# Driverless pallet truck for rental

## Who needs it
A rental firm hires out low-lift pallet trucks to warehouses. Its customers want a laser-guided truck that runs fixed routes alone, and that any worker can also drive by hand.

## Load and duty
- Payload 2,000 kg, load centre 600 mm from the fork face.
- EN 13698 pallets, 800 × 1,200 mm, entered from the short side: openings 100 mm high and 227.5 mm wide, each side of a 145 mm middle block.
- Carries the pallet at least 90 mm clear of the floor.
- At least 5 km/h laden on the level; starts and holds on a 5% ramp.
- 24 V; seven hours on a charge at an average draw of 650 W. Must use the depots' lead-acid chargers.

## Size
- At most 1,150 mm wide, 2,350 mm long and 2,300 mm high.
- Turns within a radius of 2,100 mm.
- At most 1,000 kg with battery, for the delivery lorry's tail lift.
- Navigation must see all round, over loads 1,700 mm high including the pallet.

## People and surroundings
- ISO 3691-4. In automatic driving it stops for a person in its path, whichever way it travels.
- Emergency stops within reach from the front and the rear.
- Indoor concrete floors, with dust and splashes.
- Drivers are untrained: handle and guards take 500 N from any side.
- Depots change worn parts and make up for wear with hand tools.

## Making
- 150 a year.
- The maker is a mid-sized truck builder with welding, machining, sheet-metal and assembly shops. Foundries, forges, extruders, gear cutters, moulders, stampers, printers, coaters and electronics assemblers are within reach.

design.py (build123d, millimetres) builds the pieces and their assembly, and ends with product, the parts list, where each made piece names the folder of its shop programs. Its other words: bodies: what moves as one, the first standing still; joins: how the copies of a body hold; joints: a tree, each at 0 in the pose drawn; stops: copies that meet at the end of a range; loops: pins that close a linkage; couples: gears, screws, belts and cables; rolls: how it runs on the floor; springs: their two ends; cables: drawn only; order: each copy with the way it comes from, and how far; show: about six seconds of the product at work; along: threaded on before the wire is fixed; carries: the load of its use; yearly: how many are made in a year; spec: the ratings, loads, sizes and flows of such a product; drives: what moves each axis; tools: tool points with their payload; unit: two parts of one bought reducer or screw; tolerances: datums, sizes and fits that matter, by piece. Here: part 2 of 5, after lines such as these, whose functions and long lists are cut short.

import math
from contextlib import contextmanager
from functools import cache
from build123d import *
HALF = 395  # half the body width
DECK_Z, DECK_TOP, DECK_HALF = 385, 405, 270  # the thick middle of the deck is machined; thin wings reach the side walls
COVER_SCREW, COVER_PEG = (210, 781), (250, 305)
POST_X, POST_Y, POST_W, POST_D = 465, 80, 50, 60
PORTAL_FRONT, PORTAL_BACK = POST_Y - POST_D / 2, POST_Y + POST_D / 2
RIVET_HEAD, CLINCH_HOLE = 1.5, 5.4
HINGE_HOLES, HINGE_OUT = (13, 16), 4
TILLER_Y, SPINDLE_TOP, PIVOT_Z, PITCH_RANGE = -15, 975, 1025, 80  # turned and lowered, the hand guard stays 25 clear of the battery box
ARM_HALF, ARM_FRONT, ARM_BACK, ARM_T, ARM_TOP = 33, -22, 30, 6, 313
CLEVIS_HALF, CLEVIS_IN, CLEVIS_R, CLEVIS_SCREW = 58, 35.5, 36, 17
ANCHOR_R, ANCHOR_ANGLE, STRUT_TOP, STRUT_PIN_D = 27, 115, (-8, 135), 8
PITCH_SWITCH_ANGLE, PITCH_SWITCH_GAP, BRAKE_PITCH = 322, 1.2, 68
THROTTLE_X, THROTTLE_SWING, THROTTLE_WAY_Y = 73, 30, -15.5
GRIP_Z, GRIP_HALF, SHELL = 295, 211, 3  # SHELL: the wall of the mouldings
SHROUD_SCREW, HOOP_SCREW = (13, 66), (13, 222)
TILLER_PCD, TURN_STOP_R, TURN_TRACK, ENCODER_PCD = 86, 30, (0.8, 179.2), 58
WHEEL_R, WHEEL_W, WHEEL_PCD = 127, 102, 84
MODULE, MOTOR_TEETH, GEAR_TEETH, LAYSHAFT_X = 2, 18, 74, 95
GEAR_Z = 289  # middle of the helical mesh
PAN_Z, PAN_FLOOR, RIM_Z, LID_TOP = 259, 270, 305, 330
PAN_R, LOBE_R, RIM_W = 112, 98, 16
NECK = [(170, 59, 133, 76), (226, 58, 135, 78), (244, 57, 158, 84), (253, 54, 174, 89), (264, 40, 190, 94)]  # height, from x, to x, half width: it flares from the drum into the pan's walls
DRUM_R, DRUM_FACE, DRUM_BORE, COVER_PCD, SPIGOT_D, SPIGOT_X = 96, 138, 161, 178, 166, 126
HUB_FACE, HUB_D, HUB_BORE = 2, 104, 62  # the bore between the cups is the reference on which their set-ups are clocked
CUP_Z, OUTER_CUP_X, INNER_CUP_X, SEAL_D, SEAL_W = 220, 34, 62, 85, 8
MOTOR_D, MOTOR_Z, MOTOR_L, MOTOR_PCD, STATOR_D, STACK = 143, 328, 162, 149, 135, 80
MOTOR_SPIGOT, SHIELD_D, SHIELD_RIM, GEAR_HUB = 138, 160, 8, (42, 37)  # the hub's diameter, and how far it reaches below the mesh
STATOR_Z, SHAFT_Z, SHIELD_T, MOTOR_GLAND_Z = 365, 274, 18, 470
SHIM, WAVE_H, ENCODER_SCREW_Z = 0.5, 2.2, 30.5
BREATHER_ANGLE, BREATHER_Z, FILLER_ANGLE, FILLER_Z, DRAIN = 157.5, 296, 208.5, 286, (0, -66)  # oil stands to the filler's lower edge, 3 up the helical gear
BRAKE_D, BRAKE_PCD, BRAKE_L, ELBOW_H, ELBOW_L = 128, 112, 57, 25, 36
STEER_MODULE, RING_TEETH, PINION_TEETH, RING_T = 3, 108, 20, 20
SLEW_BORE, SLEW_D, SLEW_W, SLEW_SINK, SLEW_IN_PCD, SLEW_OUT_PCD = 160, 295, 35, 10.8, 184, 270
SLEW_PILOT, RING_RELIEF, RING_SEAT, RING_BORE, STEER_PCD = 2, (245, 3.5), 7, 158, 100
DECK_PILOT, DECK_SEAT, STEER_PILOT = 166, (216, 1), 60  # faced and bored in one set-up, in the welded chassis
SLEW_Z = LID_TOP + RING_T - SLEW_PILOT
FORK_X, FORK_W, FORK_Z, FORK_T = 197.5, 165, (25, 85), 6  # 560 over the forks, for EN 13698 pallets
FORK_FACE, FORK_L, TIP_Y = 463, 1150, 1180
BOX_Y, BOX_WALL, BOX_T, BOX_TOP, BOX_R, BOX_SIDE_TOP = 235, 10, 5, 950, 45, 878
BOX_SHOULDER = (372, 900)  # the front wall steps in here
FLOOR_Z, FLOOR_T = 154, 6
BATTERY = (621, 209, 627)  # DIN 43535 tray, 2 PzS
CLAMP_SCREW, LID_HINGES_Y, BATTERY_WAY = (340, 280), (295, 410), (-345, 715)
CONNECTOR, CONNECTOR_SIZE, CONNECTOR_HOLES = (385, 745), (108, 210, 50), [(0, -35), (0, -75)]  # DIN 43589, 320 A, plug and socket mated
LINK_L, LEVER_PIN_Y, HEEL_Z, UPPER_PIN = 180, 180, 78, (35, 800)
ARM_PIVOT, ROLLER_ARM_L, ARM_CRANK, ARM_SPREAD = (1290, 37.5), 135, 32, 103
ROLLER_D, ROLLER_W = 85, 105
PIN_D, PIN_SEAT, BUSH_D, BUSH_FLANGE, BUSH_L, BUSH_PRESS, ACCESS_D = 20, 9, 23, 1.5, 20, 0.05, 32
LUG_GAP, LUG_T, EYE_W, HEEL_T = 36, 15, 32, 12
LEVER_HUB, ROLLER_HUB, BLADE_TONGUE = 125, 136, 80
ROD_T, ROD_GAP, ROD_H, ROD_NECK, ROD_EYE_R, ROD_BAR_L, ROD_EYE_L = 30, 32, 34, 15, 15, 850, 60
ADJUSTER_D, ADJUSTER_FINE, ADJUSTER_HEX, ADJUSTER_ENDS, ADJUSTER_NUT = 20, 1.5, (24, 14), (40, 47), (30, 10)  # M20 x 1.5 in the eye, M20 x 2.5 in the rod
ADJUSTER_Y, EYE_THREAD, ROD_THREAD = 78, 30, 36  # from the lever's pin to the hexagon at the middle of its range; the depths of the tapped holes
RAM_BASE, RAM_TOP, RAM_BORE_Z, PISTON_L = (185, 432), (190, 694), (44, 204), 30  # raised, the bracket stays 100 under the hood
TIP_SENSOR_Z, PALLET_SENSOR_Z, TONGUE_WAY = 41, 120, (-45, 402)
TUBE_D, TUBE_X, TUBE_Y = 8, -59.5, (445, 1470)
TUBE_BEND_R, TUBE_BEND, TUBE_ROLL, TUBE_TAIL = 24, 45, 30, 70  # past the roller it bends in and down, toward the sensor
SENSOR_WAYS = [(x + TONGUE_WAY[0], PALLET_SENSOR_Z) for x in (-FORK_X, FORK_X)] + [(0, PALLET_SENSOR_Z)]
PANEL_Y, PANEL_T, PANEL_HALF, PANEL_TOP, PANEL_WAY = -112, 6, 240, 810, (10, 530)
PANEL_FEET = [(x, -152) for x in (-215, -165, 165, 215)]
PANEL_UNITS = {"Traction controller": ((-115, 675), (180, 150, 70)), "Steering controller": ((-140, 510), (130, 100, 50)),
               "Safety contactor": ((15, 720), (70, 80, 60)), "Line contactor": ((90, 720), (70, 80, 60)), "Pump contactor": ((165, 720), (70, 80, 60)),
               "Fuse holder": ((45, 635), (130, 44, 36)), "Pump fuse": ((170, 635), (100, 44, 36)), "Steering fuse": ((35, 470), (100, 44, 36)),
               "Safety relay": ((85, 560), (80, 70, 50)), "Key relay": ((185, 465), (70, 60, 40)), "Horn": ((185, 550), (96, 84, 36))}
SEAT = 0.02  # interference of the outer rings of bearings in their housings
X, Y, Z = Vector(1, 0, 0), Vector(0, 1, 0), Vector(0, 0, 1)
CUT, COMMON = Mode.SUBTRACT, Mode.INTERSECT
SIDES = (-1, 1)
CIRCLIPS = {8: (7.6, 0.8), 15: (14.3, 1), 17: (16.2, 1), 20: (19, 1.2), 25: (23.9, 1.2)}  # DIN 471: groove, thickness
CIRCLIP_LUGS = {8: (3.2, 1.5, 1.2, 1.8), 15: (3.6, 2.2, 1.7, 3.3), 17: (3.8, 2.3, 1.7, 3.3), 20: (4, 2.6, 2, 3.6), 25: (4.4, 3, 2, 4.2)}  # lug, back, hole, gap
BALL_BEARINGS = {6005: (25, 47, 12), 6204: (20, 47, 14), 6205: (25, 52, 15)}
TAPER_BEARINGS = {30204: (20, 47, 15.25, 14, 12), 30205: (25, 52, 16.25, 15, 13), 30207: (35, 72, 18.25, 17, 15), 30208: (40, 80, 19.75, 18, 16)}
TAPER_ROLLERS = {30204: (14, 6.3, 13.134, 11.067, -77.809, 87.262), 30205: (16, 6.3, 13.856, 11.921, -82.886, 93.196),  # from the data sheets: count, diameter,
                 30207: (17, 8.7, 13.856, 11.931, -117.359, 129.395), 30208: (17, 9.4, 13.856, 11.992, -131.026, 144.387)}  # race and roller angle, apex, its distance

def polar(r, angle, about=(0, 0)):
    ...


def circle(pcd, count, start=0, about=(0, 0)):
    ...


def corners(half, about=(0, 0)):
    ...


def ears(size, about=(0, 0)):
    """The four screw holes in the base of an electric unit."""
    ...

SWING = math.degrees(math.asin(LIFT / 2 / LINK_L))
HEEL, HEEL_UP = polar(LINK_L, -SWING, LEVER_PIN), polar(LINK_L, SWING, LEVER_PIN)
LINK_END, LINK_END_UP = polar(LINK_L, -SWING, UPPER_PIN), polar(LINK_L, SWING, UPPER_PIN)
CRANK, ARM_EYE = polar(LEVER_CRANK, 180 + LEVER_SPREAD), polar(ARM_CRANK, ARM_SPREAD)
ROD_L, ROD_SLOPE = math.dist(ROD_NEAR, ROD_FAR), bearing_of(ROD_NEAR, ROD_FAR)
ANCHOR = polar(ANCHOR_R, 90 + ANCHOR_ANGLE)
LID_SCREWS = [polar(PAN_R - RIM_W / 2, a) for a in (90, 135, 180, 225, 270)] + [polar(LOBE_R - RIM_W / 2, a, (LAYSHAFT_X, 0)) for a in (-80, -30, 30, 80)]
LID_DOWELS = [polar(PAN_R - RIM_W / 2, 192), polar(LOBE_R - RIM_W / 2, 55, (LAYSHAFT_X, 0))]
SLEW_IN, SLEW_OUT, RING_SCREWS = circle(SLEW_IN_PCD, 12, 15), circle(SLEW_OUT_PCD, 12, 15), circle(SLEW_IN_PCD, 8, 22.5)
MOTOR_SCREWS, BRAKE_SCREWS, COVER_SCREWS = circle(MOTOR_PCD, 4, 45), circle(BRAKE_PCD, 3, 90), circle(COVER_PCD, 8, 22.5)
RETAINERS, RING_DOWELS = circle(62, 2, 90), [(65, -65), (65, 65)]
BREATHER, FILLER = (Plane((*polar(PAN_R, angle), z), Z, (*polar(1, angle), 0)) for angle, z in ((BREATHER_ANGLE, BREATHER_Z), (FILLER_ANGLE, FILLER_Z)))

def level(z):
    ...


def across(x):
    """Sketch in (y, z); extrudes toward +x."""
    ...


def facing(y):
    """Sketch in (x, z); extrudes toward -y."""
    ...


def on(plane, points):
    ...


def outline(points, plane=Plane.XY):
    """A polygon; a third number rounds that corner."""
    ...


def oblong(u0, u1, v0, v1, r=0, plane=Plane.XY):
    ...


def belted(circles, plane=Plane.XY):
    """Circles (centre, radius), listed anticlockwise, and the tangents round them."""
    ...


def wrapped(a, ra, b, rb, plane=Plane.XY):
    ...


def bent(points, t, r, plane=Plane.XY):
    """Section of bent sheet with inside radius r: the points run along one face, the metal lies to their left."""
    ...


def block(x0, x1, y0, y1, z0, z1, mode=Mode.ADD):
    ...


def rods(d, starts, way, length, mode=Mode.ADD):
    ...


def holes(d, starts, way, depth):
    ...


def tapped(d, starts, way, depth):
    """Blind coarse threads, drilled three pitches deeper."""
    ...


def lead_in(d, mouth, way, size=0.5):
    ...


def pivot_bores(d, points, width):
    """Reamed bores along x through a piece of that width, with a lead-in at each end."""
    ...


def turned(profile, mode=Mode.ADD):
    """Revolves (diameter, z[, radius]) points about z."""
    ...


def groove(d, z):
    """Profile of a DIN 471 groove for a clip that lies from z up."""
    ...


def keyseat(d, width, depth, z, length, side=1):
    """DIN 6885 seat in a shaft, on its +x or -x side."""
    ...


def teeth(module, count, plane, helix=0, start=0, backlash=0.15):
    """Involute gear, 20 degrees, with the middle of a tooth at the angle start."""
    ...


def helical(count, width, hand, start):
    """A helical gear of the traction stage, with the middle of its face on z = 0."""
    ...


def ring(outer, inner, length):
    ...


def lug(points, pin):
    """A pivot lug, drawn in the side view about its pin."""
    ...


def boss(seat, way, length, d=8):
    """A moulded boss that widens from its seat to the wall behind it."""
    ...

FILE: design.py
def make_power_panel():
    top = PANEL_TOP - DECK_TOP
    with BuildPart() as piece:
        extrude(bent([(-62, 0), (PANEL_T, 0), (PANEL_T, top)], PANEL_T, 10, across(0)), PANEL_HALF, both=True)
        extrude(oblong(-135, 135, -20, 36, 8, facing(10)), 80, mode=CUT)
        holes(9, [(x, y - PANEL_Y, 0) for x, y in PANEL_FEET], Z, PANEL_T)
        holes(5, [(x, 0, z - DECK_TOP) for at, size in PANEL_UNITS.values() for x, z in ears(size, at)], Y, PANEL_T)
        holes(6, [(s * COVER_SCREW[0], 0, COVER_SCREW[1] - DECK_TOP) for s in SIDES], Y, PANEL_T)
        holes(44, [(PANEL_WAY[0], 0, PANEL_WAY[1] - DECK_TOP)], Y, PANEL_T)
    return piece.part


# ---------------------------------------------------------------- tiller

def turn_track():
    """The stop dowel runs in this track."""
    with BuildSketch(level(55)) as sketch:
        with BuildLine(mode=Mode.PRIVATE) as track:
            CenterArc((0, 0), TURN_STOP_R, TURN_TRACK[0], TURN_TRACK[1] - TURN_TRACK[0])
        SlotArc(track.wire(), 9)
    return sketch.sketch


def make_tiller_housing():
    bore = 47 - SEAT
    with BuildPart() as piece:
        turned([(48, -27), (67, -27), (68, -26.5), (68, 0), (104, 0), (104, 10), (68, 10), (68, 55), (48, 55), (bore, 54.5), (bore, 43), (41, 43), (41, -15), (bore, -15), (bore, -26.5)])
        holes(6.6, circle(TILLER_PCD, 4, 45), Z, 10)
        tapped(4, on(level(-27), circle(ENCODER_PCD, 2)), Z, 10)
        extrude(turn_track(), 5.5, -Z, mode=CUT)
    return piece.part


def make_tiller_spindle():
    with BuildPart() as piece:
        turned([(12, -129.2), (12.9, -130), (24, -130), (25, -129.5), *groove(25, -96.2)[:3], (25.01, -94.95), (25.01, -13), (30, -13), (30, -12), (74, -12), (74, 0), (12, 0)])
        holes(6, corners((CLEVIS_SCREW, CLEVIS_SCREW)), -Z, 12)
        holes(7.97, [(0, TURN_STOP_R)], -Z, 12)
    return piece.part


PITCH_SWITCH = polar(ANCHOR_R, PITCH_SWITCH_ANGLE)  # it sees the arm's cheek from 10 degrees to BRAKE_PITCH; outside that the brake is on


def make_tiller_clevis():
    """Its origin is on the pitch pin."""
    low = SPINDLE_TOP - PIVOT_Z
    with BuildPart() as piece:
        with BuildSketch(across(0)):
            Circle(CLEVIS_R)
            with Locations((0, low / 2)):
                Rectangle(2 * CLEVIS_R, -low)
        extrude(amount=CLEVIS_HALF, both=True)
        fillet([e for e in piece.edges() if abs(e.center().X) > CLEVIS_HALF - 1 and e.center().Z > low + 1], 4)
        extrude(oblong(-CLEVIS_IN, CLEVIS_IN, low + 10, 50, 1.5, facing(0)), 50, both=True, mode=CUT)
        holes(15, [(-CLEVIS_HALF, 0, 0)], X, 2 * CLEVIS_HALF)
        holes(STRUT_PIN_D, [(-CLEVIS_HALF, *ANCHOR)], X, 2 * CLEVIS_HALF)
        holes(8, [(CLEVIS_HALF, *PITCH_SWITCH)], -X, CLEVIS_HALF - CLEVIS_IN)  # M8 x 1
        holes(6.6, on(level(low), corners((CLEVIS_SCREW, CLEVIS_SCREW))), Z, 10)
        holes(12, on(level(low + 10), corners((CLEVIS_SCREW, CLEVIS_SCREW))), -Z, 2.5)
        holes(14, [(0, 0, low)], Z, 10)
    return piece.part


def make_tiller_arm():
    with BuildPart() as piece:
        extrude(bent([(ARM_HALF, -40), (ARM_HALF, ARM_BACK), (-ARM_HALF, ARM_BACK), (-ARM_HALF, -40)], ARM_T, ARM_T, level(-40)), ARM_TOP + 40)
        with BuildSketch(across(0)):
            Circle(38)
            Polygon((18, -50), (50, -50), (50, 50), (18, 50), align=None, mode=CUT)
            Polygon((-32, 20), (18, 0), (18, 50), (40, 50), (40, ARM_TOP), (ARM_FRONT, ARM_TOP), (ARM_FRONT, 50), align=None)
            with BuildLine(mode=Mode.PRIVATE) as track:  # its ends are the tiller's stops
                CenterArc((0, 0), ANCHOR_R, 90 + ANCHOR_ANGLE - PITCH_RANGE, PITCH_RANGE)
            SlotArc(track.wire(), 8.3, mode=CUT)
            edges = (PITCH_SWITCH_ANGLE - BRAKE_PITCH, PITCH_SWITCH_ANGLE - 2 * PITCH_RANGE + BRAKE_PITCH - 1)  # this notch comes under the switch when the tiller is down
            add(outline([(*polar(20, edges[0]), 2), polar(45, edges[0]), polar(45, edges[1]), (*polar(20, edges[1]), 2)]), mode=CUT)
        extrude(amount=40, both=True, mode=COMMON)
        for d, (y, z) in ((17, (0, 0)), (STRUT_PIN_D, STRUT_TOP), (22.3, (0, GRIP_Z))):
            holes(d, [(-ARM_HALF, y, z)], X, 2 * ARM_HALF)
        screws = [(0, GRIP_Z)] + [(s * x, z) for s in SIDES for x, z in (SHROUD_SCREW, HOOP_SCREW)]
        holes(6, on(facing(ARM_BACK), screws), -Y, ARM_T)
    return piece.part


# Rows up the tiller: height, half width, front, back, corner radius
SHROUD = [(43, 41.5, -41, 33.3, 9), (70, 43.4, -41.6, 33.8, 10), (97, 45.4, -42.2, 34.3, 11), (120, 49, -43, 34.7, 13), (140, 58, -44.5, 35.1, 16),
          (158, 77, -47.5, 35.5, 20), (175, 103, -51.5, 35.8, 25), (189, 122, -55, 36.1, 28)]
TILLER_HEAD = [(255, 73, -55, 34.5, 16), (275, 72, -54, 34.1, 16), (295, 70.5, -52, 33.7, 16), (312, 65, -47, 33.4, 16), (325, 53, -38, 33.1, 16)]
CHIN_R, CHIN_END, CHIN_LEAN = 38.6, 200, 1.5  # the shroud closes the pivot from the front
# Rows along the hand guard: x, z, slope, half height, front, back
HOOP = [(0, 222, 0, 31, -64, 33), (42, 221, 0, 30, -63, 33), (84, 220, 2, 26, -59, 32), (126, 222, 7, 22, -50, 28), (168, 231, 22, 17, -38, 23),
        (199, 254, 55, 13, -27, 19), (GRIP_HALF, 288, 82, 12, -20, 18), (GRIP_HALF + 1, 318, 90, 12, -17, 17)]
HOOP_TOP, HOOP_BOSSES = 313, [(s * x, y, z) for s in SIDES for x, y, z in ((70, -38, 220), (150, -18, 226))]
HOOP_GATE = (HOOP[1][0], 0, HOOP[1][1] - HOOP[1][3] + SHELL / 2)  # where the front half is gated


def sleeve(rows, wall=0):
    """Lofts rows; with wall, the room inside."""
    sections = []
    for before, (z, half, front, back, r), after in zip(rows[:1] + rows, rows, rows[1:] + rows[-1:]):
        side, face = (wall * math.hypot(1, (after[k] - before[k]) / (after[0] - before[0])) for k in (1, 2))
        sections.append(oblong(side - half, half - side, front + face, back - wall, r - wall, level(z)).wire())
    return Solid.make_loft(sections)


def chin(wall):
    """The side view of the shroud's chin, filled from its face, set in by wall, to just in front of the pivot."""
    r, (top, _, front, _, _) = CHIN_R - wall, SHROUD[0]
    with BuildSketch(across(0)) as sketch:
        with BuildLine():
            CenterArc((0, 0), r, 181, CHIN_END - 181)
            Polyline(polar(r, CHIN_END), polar(20, CHIN_END), (-16, top), (front + wall, top), polar(r, 181))
        make_face()
    with BuildPart() as body:
        extrude(sketch.sketch, ARM_HALF, both=True)
        half = ARM_HALF - ARM_T - 0.4 + wall
        extrude(outline([(-half, top), (CHIN_LEAN - half, -25), (half - CHIN_LEAN, -25), (half, top)], facing(0)), 50, mode=COMMON)
    return body.part


def make_tiller_shroud():
    with BuildPart() as piece:
        add(sleeve(SHROUD))
        add(sleeve(SHROUD, SHELL), mode=CUT)
        add(chin(0) - chin(SHELL))
        holes(9.4, [(s * SHROUD_SCREW[0], ARM_BACK - 1, SHROUD_SCREW[1]) for s in SIDES], Y, 10)
    return piece.part


def head_room():
    with BuildPart() as room:
        add(sleeve(TILLER_HEAD, SHELL))
        split(bisect_by=level(TILLER_HEAD[-1][0] - SHELL), keep=Keep.BOTTOM)
        rods(16.4, [(0, -4, GRIP_Z)], Z, TILLER_HEAD[-1][0] - GRIP_Z)
    return room.part


def make_tiller_head():
    with BuildPart() as piece:
        add(sleeve(TILLER_HEAD))
        add(head_room(), mode=CUT)
        holes(22.4, [(-80, 0, GRIP_Z)], X, 160)
        holes(5, [(-80, THROTTLE_WAY_Y, GRIP_Z)], X, 160)  # for the throttles' leads
        holes(9.4, [(0, ARM_BACK - 1, GRIP_Z)], Y, 10)
    return piece.part


@cache
def hoop(side, wall=0):
    """One side of the hand guard's form, from the parting on y = 0; with wall, the room inside."""
    sections = []
    for x, z, slope, half, *depths in [(-r[0], r[1], -r[2], *r[3:]) for r in HOOP[:0:-1]] + HOOP:
        depth, r = depths[side > 0] - side * wall, 0.62 * half - wall
        tip = half - wall - 0.06 * abs(depth)
        sections.append(outline([(0, wall - half), (depth, -tip, r), (depth, tip, r), (0, half - wall)], Plane((x, 0, z), Y, X.rotate(Axis.Y, -slope))).wire())
    with BuildPart() as body:
        add(Solid.make_loft(sections))
        split(bisect_by=Plane((0, 0, HOOP_TOP - wall), z_dir=Z.rotate(Axis.X, -4 * side)), keep=Keep.BOTTOM)
    return body.part


def hoop_notches(side):
    """Where the arm and the grip bar pass the walls."""
    depth, half = (ARM_FRONT - 0.5, ARM_BACK)[side > 0], ARM_HALF + 0.4
    with BuildPart() as notches:
        extrude(outline([(-half - 1.8, 0), (-half, depth), (half, depth), (half + 1.8, 0)], level(180)), 85)
        rods(22.6, [(-GRIP_HALF, 0, GRIP_Z)], X, 2 * GRIP_HALF)
    return notches.part


def make_hand_guard_front():
    with BuildPart() as piece:
        add(hoop(-1))
        add(hoop(-1, SHELL), mode=CUT)
        with BuildPart():
            for seat in HOOP_BOSSES:
                boss(seat, -Y, 30)
            add(hoop(-1, 1), mode=COMMON)
        add(hoop_notches(-1), mode=CUT)
        with BuildPart(mode=CUT):
            rods(3.2, HOOP_BOSSES, -Y, 30)
            add(hoop(-1, SHELL), mode=COMMON)
    return piece.part


def screw_wells():
    with BuildPart() as wells:
        for x, y, z in HOOP_BOSSES:
            boss((x, y + SHELL, z), Y, 75, 9.5)
    return wells.part


def make_hand_guard_back():
    with BuildPart() as piece:
        add(hoop(1))
        add(hoop(1, SHELL), mode=CUT)
        with BuildPart():
            for seat in HOOP_BOSSES:
                boss(seat, Y, 75, 14)
            add(hoop(1, 1) + hoop(-1, 1), mode=COMMON)
        add([hoop_notches(1), screw_wells()], mode=CUT)
        with Locations(Plane(HOOP_GATE, z_dir=Y)):  # room for the stub of the front half's gate
            Cone(5, 4.5, 1, align=(Align.CENTER, Align.CENTER, Align.MIN), mode=CUT)
        holes(4.5, HOOP_BOSSES, Y, SHELL)
        holes(9.4, [(s * HOOP_SCREW[0], ARM_BACK - 2, HOOP_SCREW[1]) for s in SIDES], Y, 10)
    return piece.part


def make_grip_bar():
    with BuildPart() as piece:
        add(ring(22, 18, 2 * GRIP_HALF))
        holes(6.2, [(0, -11, GRIP_HALF)], Y, 22)  # the head's screw passes through both walls
    return piece.part


def make_strut_spacer():
    return ring(14, STRUT_PIN_D + 0.3, ARM_HALF - ARM_T - 3.5)


def pin(d, grip):
    """A headed pin; its head bears on z = 0 over a press seat, and a circlip closes the grip."""
    size, tight, end = d - 0.03, d + (0.04 if d > 10 else 0.03), grip + 4.5
    neck = [(min(p, size), z) for p, z in groove(d, grip + 0.4)]
    with BuildPart() as piece:
        turned([(0, -3), (d + 5, -3), (d + 6, -2.5), (d + 6, 0), (tight, 0), (tight, PIN_SEAT), (size, PIN_SEAT + 0.5), *neck, (size, end - 1), (size - 1.2, end), (0, end)])
    return piece.part


def make_pitch_pin():
    return pin(15, 2 * CLEVIS_HALF)


def make_anchor_pin():
    return pin(STRUT_PIN_D, 2 * CLEVIS_HALF)


def make_strut_pin():
    return pin(STRUT_PIN_D, 2 * ARM_HALF)


# ---------------------------------------------------------------- drive and steering unit

def pan_plan(inset, z):
    return wrapped((0, 0), PAN_R - inset, (LAYSHAFT_X, 0), LOBE_R - inset, level(z))


def about_axle(profile, mode=Mode.ADD):
    """Revolves (x, diameter[, radius]) points about the wheel's axle."""
    revolve(outline([(p[0], p[1] / 2, *p[2:]) for p in profile], level(WHEEL_R)), Axis((0, 0, WHEEL_R), X), mode=mode)


def gearbox_outside():
    """The casting, parted on y = 0."""
    with BuildPart() as body:
        extrude(pan_plan(0, PAN_Z), RIM_Z - PAN_Z)
        extrude(outline([(-120, PAN_Z + 3), (0, PAN_Z), (120, PAN_Z + 3), (120, 200), (-120, 200)], across(0)), 200, both=True, mode=CUT)
        for z, x0, x1, half in NECK:
            with BuildSketch(level(z)):
                with Locations(((x0 + x1) / 2, 0)):
                    Ellipse((x1 - x0) / 2, half)
        loft(ruled=True)
        about_axle([(HUB_FACE, 0), (HUB_FACE, HUB_D), (55, HUB_D + 4, 4), (57, 2 * DRUM_R, 8), (DRUM_FACE, 2 * DRUM_R), (DRUM_FACE, 0)])
    return body.part


def gearbox_room(stock=0, past=1):
    """What is hollow, with stock in the machined bores; it runs past the three openings."""
    s = 2 * stock
    with BuildPart() as room:
        extrude(pan_plan(RIM_W, PAN_FLOOR), RIM_Z + past - PAN_FLOOR)
        fillet(room.edges().group_by(Axis.Z)[0], 4)
        rods(52 - SEAT - s, [(LAYSHAFT_X, 0, CUP_Z - SHIM + stock)], Z, PAN_FLOOR - CUP_Z + 1)
        rods(44, [(LAYSHAFT_X, 0, 195)], Z, 40)
        about_axle([(HUB_FACE - past, 0), (HUB_FACE - past, 80 - SEAT - s), (OUTER_CUP_X - stock, 80 - SEAT - s), (OUTER_CUP_X - stock, HUB_BORE - s), (INNER_CUP_X + stock, HUB_BORE - s),
                    (INNER_CUP_X + stock, 72 - SEAT - s), (78, 72 - SEAT - s), (78, 92), (66, 96, 3), (67, DRUM_BORE, 4), (DRUM_FACE + past, DRUM_BORE), (DRUM_FACE + past, 0)])
    return room.part


def make_gearbox_housing():
    with BuildPart() as piece:
        add(gearbox_outside())
        add(gearbox_room(), mode=CUT)
        holes(SPIGOT_D, [(SPIGOT_X, 0, WHEEL_R)], X, DRUM_FACE - SPIGOT_X)
        holes(SEAL_D, [(HUB_FACE, 0, WHEEL_R)], X, SEAL_W)
        for d, x, way in ((SPIGOT_D, DRUM_FACE, -X), (72 - SEAT, 78, -X), (SEAL_D, HUB_FACE, X), (80 - SEAT, HUB_FACE + SEAL_W, X)):
            lead_in(d, (x, 0, WHEEL_R), way, 1)
        lead_in(52 - SEAT, (LAYSHAFT_X, 0, PAN_FLOOR), -Z, 1)
        for port in (BREATHER, FILLER):
            holes(12, [port.origin + port.z_dir], -port.z_dir, RIM_W + 2)  # M12 x 1.5
        tapped(8, on(level(RIM_Z), LID_SCREWS), -Z, 20)
        holes(5.99, on(level(RIM_Z), LID_DOWELS), -Z, 12)
        holes(5.8, on(level(RIM_Z), LID_DOWELS), -Z, 15)
        tapped(6, [(DRUM_FACE, y, WHEEL_R + z) for y, z in COVER_SCREWS], -X, 15)
    return piece.part


def make_gearbox_lid():
    t, seat = LID_TOP - RIM_Z, MOTOR_Z - RIM_Z
    with BuildPart() as piece:
        extrude(pan_plan(0, 0), t)
        holes(MOTOR_SPIGOT, [(0, 0, seat)], Z, t)
        holes(52 - SEAT, [(0, 0, seat - 15)], Z, t)
        holes(40, [(0, 0)], Z, t)
        holes(47 - SEAT, [(LAYSHAFT_X, 0)], Z, 13)
        holes(38, [(LAYSHAFT_X, 0)], Z, 18)
        holes(9, LID_SCREWS, Z, t)
        holes(14, on(level(t), LID_SCREWS), -Z, 9)
        tapped(5, on(level(t), MOTOR_SCREWS), -Z, 15)
        holes(5.99, on(level(t), RING_DOWELS), -Z, 12)
        holes(5.8, on(level(t), RING_DOWELS), -Z, 15)
        holes(6.02, LID_DOWELS, Z, 12)
        holes(5.8, LID_DOWELS, Z, 15)
        tapped(10, on(level(t), RING_SCREWS), -Z, 18)
        tapped(5, on(level(seat), RETAINERS), -Z, 12)
        for d, mouth, way in ((MOTOR_SPIGOT, (0, 0, t), -Z), (52 - SEAT, (0, 0, seat), -Z), (40, (0, 0, 0), Z), (47 - SEAT, (LAYSHAFT_X, 0, 0), Z)):
            lead_in(d, mouth, way)
    return piece.part


def make_gearbox_cover():
    fit = SPIGOT_D - 0.06
    with BuildPart() as piece:
        turned([(0, 0), (60, 0), (60, -4), (150, -4), (150, -10), (fit - 2, -10), (fit, -8.5), (fit, -7), (161.2, -7), (161.2, -3), (fit, -3), (fit, 0), (2 * DRUM_R, 0), (2 * DRUM_R, 7), (2 * DRUM_R - 2, 8), (0, 8)])
        holes(6.6, COVER_SCREWS, Z, 8)
        holes(12, [(*DRAIN, -4)], Z, 12)  # M12 x 1.5
    return piece.part


def make_wheel_shaft():
    """Its origin lies on the steering axis."""
    with BuildPart() as piece:
        turned([(0, -24), (48, -24), (49.95, -23), (49.95, -14), (108, -14), (108, 0), (60, 0), (60, 13), (58, 14.25), (40.02, 14.25), (40.02, 35), (38, 36), (35.02, 36), (35.02, 80), (34.96, 80.5), (34.96, 122), (33, 123),
                (27.5, 123), (27.5, 126), (30, 126), (30, 134), (28, 135), (0, 135)])  # the end is M30 x 1.5
        holes(12, circle(WHEEL_PCD, 5), -Z, 14)
        for s in SIDES:
            keyseat(35, 10, 5, 102, 40, s)
    return piece.part


def make_helical_gear():
    top = RIM_Z + 13 - TAPER_BEARINGS[30204][2] - GEAR_Z
    with BuildPart() as piece:
        add(helical(GEAR_TEETH, 22, -1, 180 / GEAR_TEETH))
        rods(36, [(0, 0, 11)], Z, top - 11)
        rods(GEAR_HUB[0], [(0, 0, -11)], -Z, GEAR_HUB[1] - 11)
        block(0, 15.8, -4, 4, -GEAR_HUB[1], top, CUT)
        holes(25, [(0, 0, -GEAR_HUB[1])], Z, top + GEAR_HUB[1])
    return piece.part


def make_motor_pinion():
    with BuildPart() as piece:
        add(helical(MOTOR_TEETH, 24, 1, 0))
        holes(17, [(0, 0, -12)], Z, 24)
        block(0, 10.8, -2.5, 2.5, -12, 12, CUT)
    return piece.part


def make_layshaft_spacer():
    """It is faced at assembly until the two taper bearings have 0.03 of end play."""
    return ring(34, 25.2, GEAR_Z - GEAR_HUB[1] - CUP_Z - TAPER_BEARINGS[30205][2])


WHEEL_SPACER_X = (OUTER_CUP_X - TAPER_BEARINGS[30208][2] + TAPER_BEARINGS[30208][3], INNER_CUP_X + TAPER_BEARINGS[30207][2] - TAPER_BEARINGS[30207][3])


def make_wheel_spacer():
    """The shaft nut clamps both cones and the crown wheel against it. It is faced at assembly for 0.03 of end play."""
    length = WHEEL_SPACER_X[1] - WHEEL_SPACER_X[0]
    with BuildPart() as piece:
        turned([(40.2, 0), (47, 0), (47, length), (35.2, length), (35.2, 4.5), (40.2, 4.5)])
    return piece.part


def make_motor_shaft():
    with BuildPart() as piece:
        turned([(0, 0), (16, 0), (17, 0.5), *groove(17, 2), (17, 27), (23.5, 27), (25.01, 28.5), (25.01, 54), (32, 54), (32, 91), (30.05, 91), (30.05, 171), (28, 173), (26, 173), (26, 212),
                (20.01, 212), (20.01, 227), (19.99, 227), (19.99, 270), (19, 271), (12, 271), (12, 325.5), (11, 326), (0, 326)])
        keyseat(17, 5, 3, 15, 20)
        keyseat(20, 6, 3.5, 253, 20)
    return piece.part


def make_motor_housing():
    """A steel tube, which grows with the stator that is shrunk into it. Four tie rods clamp it between lid and shield."""
    seat, bore, spigot = STATOR_Z - MOTOR_Z, STATOR_D - 0.08, MOTOR_SPIGOT - 0.06
    with BuildPart() as piece:
        turned([(131, 0), (spigot - 1, 0), (spigot, 0.5), (spigot, 3), (MOTOR_D, 3), (MOTOR_D, MOTOR_L), (STATOR_D + 1, MOTOR_L), (bore, MOTOR_L - 0.5), (bore, seat), (131, seat)])
        holes(25, [(0, MOTOR_D / 2, MOTOR_GLAND_Z - MOTOR_Z)], -Y, 20)  # M25 x 1.5
    return piece.part


def make_motor_shield():
    with BuildPart() as piece:
        spigot, floor = STATOR_D - 0.15, 10 + WAVE_H  # the bearing slides in its bore under a wave washer
        turned([(48, -4), (STATOR_D - 1, -4), (spigot, -3.5), (spigot, 0), (SHIELD_D, 0), (SHIELD_D, SHIELD_RIM), (BRAKE_D + 4, SHIELD_RIM), (BRAKE_D + 4, SHIELD_T), (36, SHIELD_T), (36, floor), (47.02, floor), (47.02, -3.5)])
        holes(5.5, MOTOR_SCREWS, Z, SHIELD_RIM)
        holes(6, on(level(-4), BRAKE_SCREWS), Z, SHIELD_T + 4)
    return piece.part


def make_ring_gear():
    with BuildPart() as piece:
        extrude(teeth(STEER_MODULE, RING_TEETH, Plane.XY), RING_T, Z)
        holes(RING_BORE, [(0, 0)], Z, RING_T)
        holes(6.02, RING_DOWELS, Z, RING_T)
        holes(SLEW_D + 0.05, [(0, 0, RING_T)], -Z, SLEW_PILOT)
        holes(RING_RELIEF[0], [(0, 0, RING_T)], -Z, RING_RELIEF[1])  # clear of the bearing's fixed ring
        holes(11, RING_SCREWS, Z, RING_T)
        holes(17.5, on(level(RING_SEAT), RING_SCREWS), Z, RING_T)
        holes(10, SLEW_OUT, Z, RING_T)
    return piece.part


def make_slewing_spacer():
    """Its two spigots centre the slewing bearing in the deck."""
    t, low, high = DECK_Z + DECK_SEAT[1] - SLEW_Z - SLEW_W, SLEW_BORE - 0.06, DECK_PILOT - 0.12
    with BuildPart() as piece:
        turned([(156, -4), (low - 1, -4), (low, -3.5), (low, 0), (210, 0), (210, t), (high, t), (high, t + 4.5), (high - 1, t + 5), (156, t + 5)])
        holes(11, SLEW_IN, Z, t)
    return piece.part


def make_steering_pinion():
    with BuildPart() as piece:
        extrude(teeth(STEER_MODULE, PINION_TEETH, Plane.XY, start=180 / PINION_TEETH), RING_T + 4, Z)
        holes(22, [(0, 0)], Z, RING_T + 4)
        block(0, 13.8, -3, 3, 0, RING_T + 4, CUT)
    return piece.part


# ---------------------------------------------------------------- fork frame, one weldment, and the lift linkage

def make_box_front_wall():
    with BuildPart() as piece:
        half = [(FORK_X - 22, 40), (FORK_X - 22, 149, 10), (FORK_X + 22, 149, 10), (FORK_X + 22, 40), (HALF, 40),
                (HALF, BOX_SHOULDER[1], 8), (*BOX_SHOULDER, 8), (BOX_SHOULDER[0], BOX_TOP, 35)]
        extrude(outline(half + [(-p[0], *p[1:]) for p in half[::-1]], facing(BOX_WALL)), BOX_WALL)
        holes(44, on(facing(0), [BATTERY_WAY]), Y, BOX_WALL)
        holes(20, on(facing(0), SENSOR_WAYS), Y, BOX_WALL)
    return piece.part


BOX_IN = BOX_Y + BOX_WALL
CONNECTOR_SCREWS = [(CONNECTOR[0] + y, CONNECTOR[1] + z) for y, z in CONNECTOR_HOLES]


def make_box_shell():
    with BuildPart() as piece:
        extrude(bent([(HALF, BOX_IN), (HALF, FORK_FACE), (-HALF, FORK_FACE), (-HALF, BOX_IN)], BOX_T, 10, level(0)), BOX_TOP)
        extrude(outline([(BOX_IN, FORK_Z[0]), (385, FORK_Z[0], 20), (420, FORK_Z[1], 10), (FORK_FACE, FORK_Z[1]), (FORK_FACE, 0), (BOX_IN, 0)], across(0)), HALF, both=True, mode=CUT)
        half = [(HALF, BOX_TOP), (HALF, BOX_SIDE_TOP), (HALF - 23, BOX_SIDE_TOP, 3), (HALF - 23, BOX_TOP - 4, 25)]
        extrude(outline(half + [(-p[0], *p[1:]) for p in half[::-1]], facing(FORK_FACE)), 300, mode=CUT)
        holes(ACCESS_D, on(across(-HALF), [HEEL]), X, 2 * HALF)  # to drive the heel pins out
        holes(18, [(0, FORK_FACE, PALLET_SENSOR_Z)], -Y, BOX_T)  # M18 x 1
        holes(6, on(across(-HALF), CONNECTOR_SCREWS), X, BOX_T)
        holes(4, [(-HALF, y + s * HINGE_HOLES[1], BOX_SIDE_TOP + 0.5 - HINGE_HOLES[0]) for y in LID_HINGES_Y for s in SIDES], X, BOX_T)
    return piece.part

def make_battery_lid():
    low = BOX_SIDE_TOP + 1
    with BuildPart() as piece:
        extrude(bent([(HALF, low), (HALF, BOX_TOP), (-HALF, BOX_TOP), (-HALF, low)], 3, BOX_R - 3, facing(FORK_FACE)), FORK_FACE - BOX_IN - 2)
        middle = (BOX_IN + FORK_FACE) / 2
        extrude(oblong(260, 290, middle - 55, middle + 55, 14, level(BOX_TOP)), -3, mode=CUT)  # hand hole
        holes(CLINCH_HOLE, [(-HALF, y + s * HINGE_HOLES[1], low - 0.5 + HINGE_HOLES[0]) for y in LID_HINGES_Y for s in SIDES], X, 3)
    return piece.part


def make_box_floor():
    half, back = HALF - BOX_T, FORK_FACE - BOX_T - BOX_IN
    with BuildPart() as piece:
        extrude(outline([(-half, 0), (half, 0), (half, back, 11), (-half, back, 11)]), FLOOR_T)
        holes(24, [(s * 350, back / 2) for s in SIDES], Z, FLOOR_T)  # drains
    return piece.part


BATTERY_TOP = FLOOR_Z + FLOOR_T + BATTERY[2]


def make_battery_shelf():
    with BuildPart() as piece:
        inner, outer = BATTERY[0] / 2 + 2 - CLAMP_SCREW[0], HALF - BOX_T - CLAMP_SCREW[0]
        extrude(outline([(inner, -30, 8), (outer, -30), (outer, 30), (inner, 30, 8)]), -10)
        holes(8, [(0, 0)], -Z, 10)
    return piece.part


def make_battery_clamp():
    lip = BATTERY[0] / 2 - 14 - CLAMP_SCREW[0]
    with BuildPart() as piece:
        extrude(bent([(20, 4), (lip, 4), (lip, -22)], 4, 4, facing(0)), 20, both=True)
        holes(9, [(0, 0)], Z, 4)
    return piece.part


def make_heel_plate():
    """It runs on inside the blade as far as the tip, and doubles its flange."""
    back, top = FORK_FACE - BOX_T, FORK_Z[1] - 16
    points = [(BOX_IN, 45), (300, FORK_Z[0], 30), (TIP_Y, FORK_Z[0]), (TIP_Y, top), (back - 10, top, 10), (back - 10, 92, 10), (back, 100), (back, FLOOR_Z), (BOX_IN, FLOOR_Z)]
    with BuildPart() as piece:
        extrude(outline([(p[0] - HEEL[0], p[1] - HEEL[1], *p[2:]) for p in points], across(0)), HEEL_T / 2, both=True)
        pivot_bores(PIN_D, [(0, 0)], HEEL_T)
    return piece.part


def make_link_bracket():
    """It stands above the axis of the cylinder brackets, so that their reamer passes under it."""
    z = LINK_END[1]
    return lug([(BOX_Y, z - 32), (178, z - 25, 22), (178, z + 25, 22), (BOX_Y, z + 48)], LINK_END)


def make_cylinder_bracket():
    top, low = RAM_TOP[1] + 24, RAM_TOP[1] - 24
    return lug([(BOX_Y, 400), (BOX_Y, top), (164, top, 22), (164, low, 22), (219, low, 8), (219, 420, 10)], RAM_TOP)


LINK_GRIP, HEEL_GRIP = LUG_GAP + 2 * LUG_T, FORK_W - 2 * FORK_T
HEEL_IN = HEEL_GRIP / 2 - HEEL_T


def make_fork_blade():
    """Its top runs on under the battery box as a tongue, which is welded between the heel plates."""
    half, low = FORK_W / 2, FORK_Z[0] - FORK_Z[1]
    with BuildPart() as piece:
        extrude(bent([(half, low), (half, 0), (-half, 0), (-half, low)], FORK_T, 9, facing(0)), BOX_T + TIP_Y - FORK_FACE, Y)
        block(-HEEL_IN, HEEL_IN, -BLADE_TONGUE, 0, -FORK_T, 0)
        holes(20, [(TONGUE_WAY[0], TONGUE_WAY[1] - FORK_FACE + BOX_T)], -Z, FORK_T)
    return piece.part


def make_cable_tube():
    """It carries the tip sensor's lead under the fork's top, over the roller arm and past the roller."""
    straight = TUBE_Y[1] - TUBE_Y[0]
    with BuildPart() as piece:
        with BuildLine() as path:
            Line((0, 0), (0, straight))
            bend = JernArc((0, straight), (0, 1), TUBE_BEND_R, -TUBE_BEND)
            PolarLine(bend @ 1, TUBE_TAIL, 90 - TUBE_BEND)
        with BuildSketch(Plane.XZ):
            Circle(TUBE_D / 2)
            Circle(TUBE_D / 2 - 1, mode=CUT)
        sweep(path=path.line)
    return piece.part


TIP_L = FORK_FACE + FORK_L - TIP_Y
TIP_PIVOT = (ARM_PIVOT[0] - TIP_Y, ARM_PIVOT[1] - FORK_Z[1])
TIP_SLOPE, TIP_DROP, TIP_GAP, TIP_WINDOW = 315, 22, ROLLER_HUB / 2 + BUSH_FLANGE + 0.5, ROLLER_W / 2 + 2.5
TIP_RIB, TIP_BOSS, TIP_EAR, TIP_LOCK = 28, TIP_PIVOT[0] + 35, 4.5, FORK_W / 2 - 7
TUBE_Z = FORK_Z[1] - FORK_T - TUBE_D / 2


def tip_openings():
    """The window for roller and crank, and the trough beside it in which the cable tube lies."""
    with BuildPart() as room:
        extrude(oblong(-TIP_WINDOW, TIP_WINDOW, TIP_RIB, 298, 5), -12)
        extrude(oblong(-HEEL_IN, 2 - TIP_WINDOW, -12, -FORK_T, 1.5, facing(0)), TIP_SLOPE - 5, Y)
    return room.part


def tip_body(inset):
    half, low, end = FORK_W / 2 - inset, FORK_Z[0] - FORK_Z[1] - inset, TIP_L - inset
    with BuildPart() as body:
        extrude(outline([(-half, -inset), (half, -inset), (half, TIP_SLOPE, 150), (45 - inset * 0.7, end, 30 - inset), (inset * 0.7 - 45, end, 30 - inset), (-half, TIP_SLOPE, 150)], level(low)), -inset - low)
        extrude(outline([(TIP_SLOPE, -inset), (TIP_L + 10, -inset - TIP_DROP), (TIP_L + 10, 5), (TIP_SLOPE, 5)], across(0)), 100, both=True, mode=CUT)
    return body.part


def fork_tip_casting():
    half, low = FORK_W / 2, FORK_Z[0] - FORK_Z[1]
    with BuildPart() as casting:
        add(tip_body(0))
        chamfer([e for e in casting.edges().filter_by(Axis.Y).group_by(Axis.Z)[-1]], 3)
        add(tip_body(8), mode=CUT)
        for s in SIDES:
            block(s * HEEL_IN, s * (half - 7), 0, TIP_RIB, low, -7)  # the heel plate is welded to it
            block(s * TIP_GAP, s * (half - 7), TIP_RIB, TIP_BOSS, low, -7)
            extrude(outline([(TIP_PIVOT[0] - 30, low), (TIP_PIVOT[0], low - TIP_EAR, 17), (TIP_PIVOT[0] + 30, low)], across(s * TIP_GAP)), half - TIP_GAP, X * s)
        add(tip_openings(), mode=CUT)
    return casting.part


def make_fork_tip():
    """Its origin lies on the top face, at the weld to the blade."""
    with BuildPart() as piece:
        add(fork_tip_casting())
        pivot_bores(PIN_D, [TIP_PIVOT], FORK_W)
        holes(5, [(TIP_LOCK, TIP_PIVOT[0], 0)], -Z, FORK_Z[1])
        holes(18, [(0, TIP_L, TIP_SENSOR_Z - FORK_Z[1])], -Y, 9)  # M18 x 1
    return piece.part


CRANK_W = ROD_GAP + 2 * BUSH_L


def make_lift_lever():
    """About the heel pin, with the chassis pin toward -y; the rod eye lies in the slot of its crank."""
    far, lowered = (-LINK_L, 0), across(0).shift_origin((0, *CRANK)).rotated((ROD_SLOPE + SWING, 0, 0))
    with BuildPart() as piece:
        extrude(wrapped(far, 21, (0, 0), 21.5, across(0)), EYE_W / 2, both=True)
        extrude(belted([((0, 0), 21.8), ((-48, 0), 18), (CRANK, 17)], across(0)), CRANK_W / 2, both=True)
        rods(44, [(-LEVER_HUB / 2, 0, 0)], X, LEVER_HUB)
        slot = [(-70, -40), (-70, 23.5), (4, 23.5, 10), (20, 17, 10), (80, 17), (80, -40)]
        extrude(outline(slot, lowered), ROD_GAP / 2, both=True, mode=CUT)
        pivot_bores(BUSH_D, [far], EYE_W)
        pivot_bores(BUSH_D, [(0, 0)], LEVER_HUB)
        pivot_bores(BUSH_D, [CRANK], CRANK_W)
    return piece.part


def make_upper_link():
    with BuildPart() as piece:
        extrude(wrapped((0, 0), 20, (LINK_L, 0), 20, across(0)), EYE_W / 2, both=True)
        for s in SIDES:
            extrude(wrapped((34, 0), 13, (LINK_L - 34, 0), 13, across(s * 5)), 12, X * s, mode=CUT)
        pivot_bores(BUSH_D, [(0, 0), (LINK_L, 0)], EYE_W)
    return piece.part


ARM_CHEEK, ARM_WEB = 14, (14, ROLLER_ARM_L - 50, 0, 12)
ARM_LOCK = (ROLLER_HUB - ARM_CHEEK) / 2


def roller_arm_body():
    half, hub = ROLLER_HUB / 2, [((0, 0), 18), ((40, 0), 15)]
    with BuildPart() as body:
        for s in SIDES:
            extrude(wrapped((0, 0), 17.5, (ROLLER_ARM_L, 0), 17.5, across(s * half)), ARM_CHEEK, -X * s)
            extrude(belted(hub, across(s * half)), half - CRANK_W / 2, -X * s)
            extrude(belted(hub + [(ARM_EYE, ROD_EYE_R)], across(s * CRANK_W / 2)), BUSH_L, -X * s)
        extrude(oblong(*ARM_WEB, 0, across(0)), half - ARM_CHEEK, both=True)
    return body.part


def make_roller_arm():
    """About its pivot, with the roller toward +y; the push rod's eye lies between its two cranks."""
    with BuildPart() as piece:
        add(roller_arm_body())
        pivot_bores(BUSH_D, [(0, 0)], ROLLER_HUB)
        pivot_bores(BUSH_D, [ARM_EYE], CRANK_W)
        pivot_bores(PIN_D, [(ROLLER_ARM_L, 0)], ROLLER_HUB)
        holes(5, [(ARM_LOCK, ROLLER_ARM_L, 20)], -Z, 40)
    return piece.part


def push_rod_blank(stock=0):
    """stock: what is faced off its end, so that the lock nut has a square seat."""
    top = [(-stock, ROD_H / 2), (ROD_BAR_L - 320, ROD_H / 2, 100), (ROD_BAR_L - 70, ROD_NECK / 2, 100), (ROD_BAR_L, ROD_NECK / 2)]
    with BuildPart() as blank:
        with BuildSketch(across(0)) as sketch:
            add(outline(top + [(p[0], -p[1], *p[2:]) for p in top[::-1]]))
            with Locations((ROD_BAR_L, 0)):
                Circle(ROD_EYE_R)
            fillet([v for v in sketch.vertices() if abs(abs(v.Y) - ROD_NECK / 2) < 0.01 and v.X > ROD_BAR_L - ROD_EYE_R], 8)
        extrude(amount=ROD_T / 2, both=True)
    return blank.part


def make_push_rod():
    """From its tapped end to its eye in the roller arm."""
    with BuildPart() as piece:
        add(push_rod_blank())
        tapped(ADJUSTER_D, [(0, 0, 0)], Y, ROD_THREAD)
        pivot_bores(PIN_D, [(ROD_BAR_L, 0)], ROD_T)
        holes(5, [(0, ROD_BAR_L, -ROD_EYE_R)], Z, 2 * ROD_EYE_R)
    return piece.part


def make_rod_eye():
    """The push rod's end in the lever, about its pin."""
    with BuildPart() as piece:
        extrude(oblong(-ROD_EYE_R, ROD_EYE_L, -ROD_EYE_R, ROD_EYE_R, 0, across(0)), ROD_T / 2, both=True)
        holes(ADJUSTER_D, [(0, ROD_EYE_L, 0)], -Y, EYE_THREAD)  # M20 x 1.5
        holes(ADJUSTER_D - ADJUSTER_FINE, [(0, ROD_EYE_L, 0)], -Y, EYE_THREAD + 3 * ADJUSTER_FINE)
        pivot_bores(PIN_D, [(0, 0)], ROD_T)
        holes(5, [(0, 0, -ROD_EYE_R)], Z, 2 * ROD_EYE_R)
    return piece.part


def make_adjusting_screw():
    """Its two right-hand threads differ by 1 in pitch: a turn lifts or drops the lowered fork's tip by 4.3, three turns each way.
    It is set from below with the forks raised and empty, and locked by a nut at each end."""
    (flats, length), (fine, coarse), d = ADJUSTER_HEX, ADJUSTER_ENDS, ADJUSTER_D
    with BuildPart() as piece:
        turned([(0, -fine), (d - 2, -fine), (d, 1 - fine), (d, length + coarse - 1.6), (d - 3.2, length + coarse), (0, length + coarse)])
        hexagon(flats, 0, length)
    return piece.part


def make_link_pin():
    with BuildPart() as piece:
        add(pin(PIN_D, LINK_GRIP))
        tapped(8, [(0, 0, -3)], Z, 12)  # to draw it
    return piece.part


def make_heel_pin():
    return pin(PIN_D, HEEL_GRIP)


def axle(length, lock):
    """A plain pin about its middle, with a cross hole for a spring pin at z = lock."""
    size, half = PIN_D - 0.02, length / 2
    with BuildPart() as piece:
        turned([(0, -half), (size - 1.2, -half), (size, 1 - half), (size, half - 1), (size - 1.2, half), (0, half)])
        holes(5, [(0, -PIN_D / 2, lock)], Y, PIN_D)
    return piece.part


def make_arm_pin():
    return axle(FORK_W - 1, TIP_LOCK)


def make_roller_axle():
    return axle(ROLLER_HUB, ARM_LOCK)


def make_rod_pin():
    """It is fast in the rod's eye, and turns in a bush at each side."""
    return axle(CRANK_W, 0)


# ---------------------------------------------------------------- standard parts

def shank(d, length):
    return [(0, -length), (d - 1.2, -length), (d, 0.6 - length), (d, 0)]


def socket(flats, top, depth):
    with BuildSketch(level(top)) as hexagon:
        RegularPolygon(flats / 2, 6, major_radius=False)
    extrude(hexagon.sketch, -depth, mode=CUT)


def hexagon(flats, z, height):
    with BuildSketch(level(z)) as sketch:
        RegularPolygon(flats / 2, 6, major_radius=False)
    extrude(sketch.sketch, height)


def make_cap_screw(d, length):
    head, key = {3: (5.5, 2.5), 4: (7, 3), 5: (8.5, 4), 6: (10, 5), 8: (13, 6), 10: (16, 8), 12: (18, 10)}[d]
    with BuildPart() as piece:
        turned([*shank(d, length), (head, 0), (head, 0.9 * d), (head - 0.18 * d, d), (0, d)])
        socket(key, d, 0.55 * d)
    return piece.part


def make_button_screw(d, length):
    head, key = {4: (7.6, 2.5), 5: (9.5, 3), 6: (10.5, 4)}[d]
    with BuildPart() as piece:
        turned([*shank(d, length), (head, 0), (head, 0.08 * d), (0.9 * head, 0.22 * d), (0.9 * d, 0.55 * d), (0, 0.55 * d)])
        socket(key, 0.55 * d, 0.35 * d)
    return piece.part


def make_hexagon_bolt(d, length):
    flats, height = {6: (10, 4), 8: (13, 5.3), 10: (16, 6.4), 12: (18, 7.5)}[d]
    with BuildPart() as piece:
        turned([*shank(d, length), (0, 0)])
        hexagon(flats, 0, height)
    return piece.part


def make_threaded_rod(d, length):
    with BuildPart() as piece:
        turned([*shank(d, length), (0, 0)])
    return piece.part


def make_set_screw(d, length):
    with BuildPart() as piece:
        turned([(0, -length), (0.8 * d, -length), (d, 0.1 * d - length), (d, 0), (0, 0)])
        socket(d / 2, 0, 0.55 * d)
    return piece.part


def make_tapping_screw():
    with BuildPart() as piece:
        turned([(0, -16), (4.2, -13), (4.2, 0), (8, 0), (8, 3.1, 1.8), (0, 3.1)])
    return piece.part


def make_nut(d, flats, height):
    with BuildPart() as piece:
        hexagon(flats, 0, height)
        holes(d, [(0, 0)], Z, height)
    return piece.part


def make_insert_nut(d, flats, height):
    with BuildPart() as piece:
        hexagon(flats, 0, height)
        turned([(0, height), (0.94 * flats, height), (0.8 * flats, height + 0.3 * d), (0, height + 0.3 * d)])
        holes(d, [(0, 0)], Z, 2 * height)
    return piece.part


RIVET_NUTS = {6: (9, 13, 16.5, 6.5), 8: (11, 16, 19, 8)}  # hole, head, length under the head, thread


def make_rivet_nut(d):  # drawn before its neck is folded
    hole, head, length, thread = RIVET_NUTS[d]
    with BuildPart() as piece:
        turned([(d, -length), (hole - 0.9, -length), (hole - 0.1, 0.4 - length), (hole - 0.1, 0), (head, 0), (head, RIVET_HEAD), (d + 1, RIVET_HEAD), (d + 1, thread - length), (d, thread - length)])
    return piece.part


def make_clinch_nut():
    with BuildPart() as piece:
        turned([(4, -0.9), (CLINCH_HOLE, -0.9), (CLINCH_HOLE, 0), (7.9, 0), (7.9, 2), (4, 2)])
    return piece.part


def make_wave_washer():
    t = 0.6
    edges = [Edge.make_spline([(*polar(d / 2, a), (WAVE_H - t) / 2 * (1 + math.cos(math.radians(3 * a)))) for a in range(0, 360, 10)], periodic=True) for d in (39.2, 46.6)]
    with BuildPart() as piece:
        extrude(Face.make_surface_from_curves(*edges), t, Z)
    return piece.part


def make_slotted_nut():
    with BuildPart() as piece:
        turned([(30, 0), (38, 0), (45, 2), (45, 7), (30, 7)])
        with PolarLocations(22.5, 4):
            Box(4, 5, 16, mode=CUT)
    return piece.part


def make_standoff(d, flats, length, stud):
    with BuildPart() as piece:
        hexagon(flats, 0, length)
        turned([*shank(d, stud), (0, 0)])
        holes(d, [(0, 0, length)], -Z, min(length - 2, 3 * d))
    return piece.part


def make_circlip(d):
    (bottom, t), (lug, back, hole, gap) = CIRCLIPS[d], CIRCLIP_LUGS[d]
    inner, eye_x = bottom / 2, gap / 2 + hole
    with BuildPart() as piece:
        with BuildSketch():
            with Locations((0, 0.2 * back)):
                Circle(inner + 0.8 * back)
            with Locations(*[(s * eye_x, -0.6 * inner) for s in SIDES]):
                Rectangle(2 * hole, inner + lug, align=(Align.CENTER, Align.MAX))
            Circle(inner + lug, mode=COMMON)
            Circle(inner, mode=CUT)
            Rectangle(gap, inner + 2 * lug, align=(Align.CENTER, Align.MAX), mode=CUT)
            with Locations(*[(s * eye_x, -math.sqrt((inner + lug - hole) ** 2 - eye_x ** 2)) for s in SIDES]):
                Circle(hole / 2, mode=CUT)
        extrude(amount=t)
    return piece.part


def make_key(width, height, length):
    with BuildPart() as piece:
        with BuildSketch():
            SlotOverall(length, width)
        extrude(amount=height)
        chamfer(piece.edges().group_by(Axis.Z)[0] + piece.edges().group_by(Axis.Z)[-1], 0.3)
    return piece.part


def make_dowel(d, length):
    with BuildPart() as piece:
        turned([(0, 0), (d - 0.6, 0), (d, 0.6), (d, length - 0.6), (d - 0.6, length), (0, length)])
    return piece.part


def make_spring_pin():
    with BuildPart() as piece:
        turned([(3, 0), (4.4, 0), (5, -1), (5, -29), (4.4, -30), (3, -30)])
        block(-0.3, 0.3, -3, 0, -30, 0, CUT)
    return piece.part


def make_bush(d, outer, flange, t, length):
    with BuildPart() as piece:
        turned([(d, t), (flange, t), (flange, 0), (outer, 0), (outer, t - length), (d, t - length)])
    return piece.part


def make_ball_bearing(number, outer):
    bore, size, width = BALL_BEARINGS[number]
    race = bore + 0.32 * (size - bore)
    seat, free = (size, race + 0.2) if outer else (bore, race)
    with BuildPart() as piece:
        turned([(seat, 0, 0.6), (free, 0), (free, width / 2 - 1.5), (free - 3, width / 2), (free, width / 2 + 1.5), (free, width), (seat, width, 0.6)])
    return piece.part


def make_taper_bearing(number, outer):
    """The cup's back lies on z = 0; the cone carries its rollers and their cage."""
    (bore, size, whole, cone, cup), (count, roller, angle, lean, apex, reach) = TAPER_BEARINGS[number], TAPER_ROLLERS[number]
    taper, length, corner = math.tan(math.radians(angle - lean)), 0.68 * cone, 1 if bore < 30 else 1.5

    def race(z, degrees):
        return 2 * (z - apex) * math.tan(math.radians(degrees)) + 0.09

    with BuildPart() as piece:
        if outer:
            turned([(race(0, angle), 0), (size, 0, corner), (size, cup), (race(cup, angle), cup)])
        else:
            low, high = whole - 0.87 * cone, whole - 0.19 * cone
            small, large = race(low, 2 * lean - angle), race(high, 2 * lean - angle)
            cage, flare, middle = (bore + size) / 2 + 0.4 * roller, 0.82 * cone * math.tan(math.radians(lean)), (low + high) / 2
            turned([(cage + k * flare - t, middle + k * 0.41 * cone) for k, t in ((-1, 0), (1, 0), (1, 0.24 * roller), (-1, 0.24 * roller))])
            with Locations(*[Rot(0, 0, 360 * k / count) * Pos(0, 0, apex) * Rot(0, lean, 0) * Pos(0, 0, reach) for k in range(count)]):
                Cone((reach - length / 2) * taper, (reach + length / 2) * taper, length)
            turned([(bore, whole - cone), (small + 0.24 * roller, whole - cone), (small + 0.24 * roller, low), (small, low), (large, high),
                    (large + 0.7 * roller, high), (large + 0.7 * roller, whole), (bore, whole, corner)])
    return piece.part


def make_shaft_seal(d, outer, width):
    with BuildPart() as piece:
        turned([(d + 2, 0), (outer, 0), (outer, width), (outer - 3, width), (outer - 3, 2), (d + 5, 2), (d + 4, width - 1), (d, width - 2), (d + 2, 3)])
    return piece.part


def make_cover_o_ring():
    with BuildPart() as piece:
        Torus(82, 1.5)
    return piece.part


def make_oil_plug():
    with BuildPart() as piece:
        turned([*shank(12, 12), (17, 0), (17, 3), (0, 3)])
        socket(6, 3, 7)
    return piece.part


def make_filler_plug():
    with BuildPart() as piece:
        turned([*shank(12, 10), (0, 0)])
        socket(6, 0, 5)
    return piece.part


def make_breather():
    """An elbow with a baffled cap; x is up."""
    with BuildPart() as piece:
        turned([*shank(12, 12), (12, 4), (0, 4)])
        hexagon(17, 4, 18)
        rods(14, [(0, 0, 13)], X, 20)
        rods(18, [(18, 0, 13)], X, 10)
        holes(7, [(0, 0, -12)], Z, 25)
        holes(7, [(-3, 0, 13)], X, 27)
    return piece.part


TRUNKS = [(-456 + 2 * k, PORTAL_FRONT - 42 + 17 * k) for k in range(3)]


def make_cable_tie():
    """Drawn closed round the left post and the three trunks."""
    def loop_round(grow):
        x0, x1, (x, y) = -POST_X - POST_W / 2 - grow, POST_W / 2 - POST_X + grow, TRUNKS[0]
        return outline([(x1, PORTAL_BACK + grow, 6 + grow), (x0, PORTAL_BACK + grow, 6 + grow), (x0, PORTAL_FRONT, 6 + grow), (x - 7 - grow, y - 8.5 - grow, 8 + grow), (x + 9 + grow, y - 8.5 - grow, 8 + grow), (x1, PORTAL_FRONT, 6 + grow)])

    with BuildPart() as piece:
        extrude(loop_round(1.3), 2.4, both=True)
        block(-POST_X - 4, 4 - POST_X, PORTAL_BACK, PORTAL_BACK + 5.6, -4, 4)
        extrude(loop_round(0), 4, both=True, mode=CUT)
    return piece.part


def make_gland():
    with BuildPart() as piece:
        hexagon(33, 0, 6)
        turned([(0, -10), (25, -10), (25, 6), (30, 6), (30, 24, 4), (22, 32), (0, 32)])
        holes(17, [(0, 0, -10)], Z, 42)
    return piece.part


def make_elbow_gland():
    with BuildPart() as piece:
        hexagon(33, 0, 6)
        turned([(0, -6), (25, -6), (25, 6), (30, 6), (30, 38, 8), (0, 38)])
        rods(30, [(0, 0, ELBOW_H)], X, ELBOW_L)
        holes(17, [(0, 0, -6)], Z, ELBOW_H + 6)
        holes(17, [(-8, 0, ELBOW_H)], X, ELBOW_L + 8)
    return piece.part
